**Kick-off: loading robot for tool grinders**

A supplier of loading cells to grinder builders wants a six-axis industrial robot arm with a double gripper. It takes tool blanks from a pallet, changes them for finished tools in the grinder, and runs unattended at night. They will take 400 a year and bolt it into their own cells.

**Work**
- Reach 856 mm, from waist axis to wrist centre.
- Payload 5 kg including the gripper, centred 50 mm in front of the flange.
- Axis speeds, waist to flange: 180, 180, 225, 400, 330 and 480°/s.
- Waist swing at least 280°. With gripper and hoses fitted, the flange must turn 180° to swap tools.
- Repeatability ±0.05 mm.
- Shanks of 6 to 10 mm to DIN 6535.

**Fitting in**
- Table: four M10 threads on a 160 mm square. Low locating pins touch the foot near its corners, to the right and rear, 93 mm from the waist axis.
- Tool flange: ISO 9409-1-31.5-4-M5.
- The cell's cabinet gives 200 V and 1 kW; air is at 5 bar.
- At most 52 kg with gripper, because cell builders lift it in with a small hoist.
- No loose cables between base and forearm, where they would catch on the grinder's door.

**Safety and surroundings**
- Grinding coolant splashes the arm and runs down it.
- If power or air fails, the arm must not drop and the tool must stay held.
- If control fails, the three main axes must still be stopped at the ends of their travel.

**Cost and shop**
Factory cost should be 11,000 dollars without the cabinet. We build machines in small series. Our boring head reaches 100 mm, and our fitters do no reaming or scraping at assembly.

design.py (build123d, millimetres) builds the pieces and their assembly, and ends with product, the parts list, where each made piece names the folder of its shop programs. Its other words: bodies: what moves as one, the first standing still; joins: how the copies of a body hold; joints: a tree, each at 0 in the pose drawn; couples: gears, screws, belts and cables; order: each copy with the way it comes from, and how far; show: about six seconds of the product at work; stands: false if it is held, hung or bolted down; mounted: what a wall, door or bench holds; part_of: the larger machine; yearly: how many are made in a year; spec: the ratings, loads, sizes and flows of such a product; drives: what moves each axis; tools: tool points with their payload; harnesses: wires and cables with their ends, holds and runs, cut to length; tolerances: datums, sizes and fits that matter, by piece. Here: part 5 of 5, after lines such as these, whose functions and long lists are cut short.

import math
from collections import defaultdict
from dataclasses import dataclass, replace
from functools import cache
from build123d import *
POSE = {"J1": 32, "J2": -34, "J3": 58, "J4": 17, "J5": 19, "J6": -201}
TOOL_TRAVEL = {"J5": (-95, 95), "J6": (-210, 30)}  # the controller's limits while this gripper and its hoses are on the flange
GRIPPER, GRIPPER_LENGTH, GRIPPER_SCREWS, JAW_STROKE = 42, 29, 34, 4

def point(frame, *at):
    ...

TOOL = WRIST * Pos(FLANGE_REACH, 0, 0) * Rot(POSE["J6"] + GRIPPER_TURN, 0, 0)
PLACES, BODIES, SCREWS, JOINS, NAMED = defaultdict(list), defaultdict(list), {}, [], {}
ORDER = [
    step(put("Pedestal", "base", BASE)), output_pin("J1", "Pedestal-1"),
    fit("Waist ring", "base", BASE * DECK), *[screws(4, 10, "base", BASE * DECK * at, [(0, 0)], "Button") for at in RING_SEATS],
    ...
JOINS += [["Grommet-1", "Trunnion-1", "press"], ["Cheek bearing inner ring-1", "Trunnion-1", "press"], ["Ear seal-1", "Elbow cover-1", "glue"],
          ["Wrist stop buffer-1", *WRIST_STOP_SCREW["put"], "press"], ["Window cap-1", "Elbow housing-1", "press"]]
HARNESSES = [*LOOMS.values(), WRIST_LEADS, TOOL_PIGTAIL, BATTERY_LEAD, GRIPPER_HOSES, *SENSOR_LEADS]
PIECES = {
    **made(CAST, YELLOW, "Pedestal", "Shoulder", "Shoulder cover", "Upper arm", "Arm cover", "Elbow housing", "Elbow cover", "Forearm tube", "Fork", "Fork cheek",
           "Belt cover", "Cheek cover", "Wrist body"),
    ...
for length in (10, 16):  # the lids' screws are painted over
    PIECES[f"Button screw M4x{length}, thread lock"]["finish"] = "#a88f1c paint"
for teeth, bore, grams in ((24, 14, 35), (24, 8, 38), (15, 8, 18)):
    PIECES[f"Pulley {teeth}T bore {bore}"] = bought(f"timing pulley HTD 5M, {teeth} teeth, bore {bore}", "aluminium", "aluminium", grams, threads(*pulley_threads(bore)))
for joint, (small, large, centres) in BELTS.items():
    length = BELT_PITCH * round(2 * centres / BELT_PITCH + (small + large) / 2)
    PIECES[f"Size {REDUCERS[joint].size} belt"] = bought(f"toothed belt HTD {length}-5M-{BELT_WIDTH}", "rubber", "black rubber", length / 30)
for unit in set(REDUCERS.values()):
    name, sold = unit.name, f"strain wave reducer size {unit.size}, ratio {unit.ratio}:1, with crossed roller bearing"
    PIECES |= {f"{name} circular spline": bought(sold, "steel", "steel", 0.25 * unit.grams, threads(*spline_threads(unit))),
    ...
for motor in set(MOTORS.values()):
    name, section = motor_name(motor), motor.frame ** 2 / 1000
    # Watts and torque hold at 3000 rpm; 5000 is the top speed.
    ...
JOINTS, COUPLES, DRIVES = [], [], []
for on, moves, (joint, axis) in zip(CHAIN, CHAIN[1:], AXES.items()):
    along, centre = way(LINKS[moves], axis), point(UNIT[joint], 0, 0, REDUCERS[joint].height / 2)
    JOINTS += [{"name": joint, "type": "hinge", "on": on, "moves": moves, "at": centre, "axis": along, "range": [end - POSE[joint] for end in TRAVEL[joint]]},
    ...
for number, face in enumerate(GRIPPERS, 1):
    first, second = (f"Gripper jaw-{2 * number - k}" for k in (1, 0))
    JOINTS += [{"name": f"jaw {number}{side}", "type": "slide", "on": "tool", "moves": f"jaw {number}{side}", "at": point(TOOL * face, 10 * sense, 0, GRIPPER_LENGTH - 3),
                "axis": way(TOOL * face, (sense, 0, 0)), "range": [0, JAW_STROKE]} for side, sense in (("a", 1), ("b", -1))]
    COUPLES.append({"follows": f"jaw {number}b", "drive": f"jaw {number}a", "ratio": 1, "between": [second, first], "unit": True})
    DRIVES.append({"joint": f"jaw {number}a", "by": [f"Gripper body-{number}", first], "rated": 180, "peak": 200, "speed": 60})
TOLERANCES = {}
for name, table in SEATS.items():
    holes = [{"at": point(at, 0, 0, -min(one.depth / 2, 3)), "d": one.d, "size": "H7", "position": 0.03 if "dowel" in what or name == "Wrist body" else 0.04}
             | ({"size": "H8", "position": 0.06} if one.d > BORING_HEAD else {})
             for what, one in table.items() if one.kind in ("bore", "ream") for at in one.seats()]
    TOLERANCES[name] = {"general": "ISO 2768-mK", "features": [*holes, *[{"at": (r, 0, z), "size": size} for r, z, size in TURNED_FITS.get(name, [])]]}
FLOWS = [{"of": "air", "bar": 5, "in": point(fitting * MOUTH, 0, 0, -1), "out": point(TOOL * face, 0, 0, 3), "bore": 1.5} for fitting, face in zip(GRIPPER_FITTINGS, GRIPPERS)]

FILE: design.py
product = {
    "name": "Six-axis industrial robot arm with double gripper",
    "yearly": 400,
    "pieces": dict(sorted(PIECES.items())),
    "bodies": dict(BODIES),
    "joins": JOINS,
    "joints": JOINTS,
    "couples": COUPLES,
    "drives": DRIVES,
    "tools": [{"on": "Tool flange-1", "at": point(TOOL, 0, 0, 0), "payload_kg": 5,  # the 5 kg include the gripper
               "limits": {joint: [end - POSE[joint] for end in ends] for joint, ends in TOOL_TRAVEL.items()}}],
    "harnesses": HARNESSES,
    "order": ORDER,
    "tolerances": TOLERANCES,
    "show": [{"move": {"jaw 1a": JAW_STROKE}, "seconds": 0.2},
             {"move": {"J2": 7, "J3": 3, "J5": -10}, "seconds": 0.6},
             {"move": {"jaw 1a": 0}, "seconds": 0.2},
             {"move": {"J2": 5, "J3": -20, "J5": 15}, "seconds": 0.5},
             {"move": {"J1": -110, "J2": 55, "J3": -70, "J4": -17, "J5": 20, "J6": 21, "jaw 2a": JAW_STROKE}, "seconds": 1.4},
             {"move": {"jaw 2a": 0}, "seconds": 0.2},
             {"move": {"J2": 35, "J3": -60, "J4": 73, "J5": 26, "J6": 201}, "seconds": 1},
             {"move": {"J2": 95, "J3": -125, "jaw 1a": JAW_STROKE}, "seconds": 0.8},
             {"move": {"J1": 0, "J2": 0, "J3": 0, "J4": 0, "J5": 0, "J6": 0, "jaw 1a": 0}, "seconds": 1.5}],
    "stands": False,
    "part_of": "loading cell of a tool grinding machine",
    "mounted": ["Pedestal-1", *[f"Foot bolt-{k}" for k in range(1, 5)]],
    "spec": {"grams": 46000, "volts": 200, "watts": 1000, "flows": FLOWS},  # the arm's 45 kg, and an estimated 1 kg of gripper
}
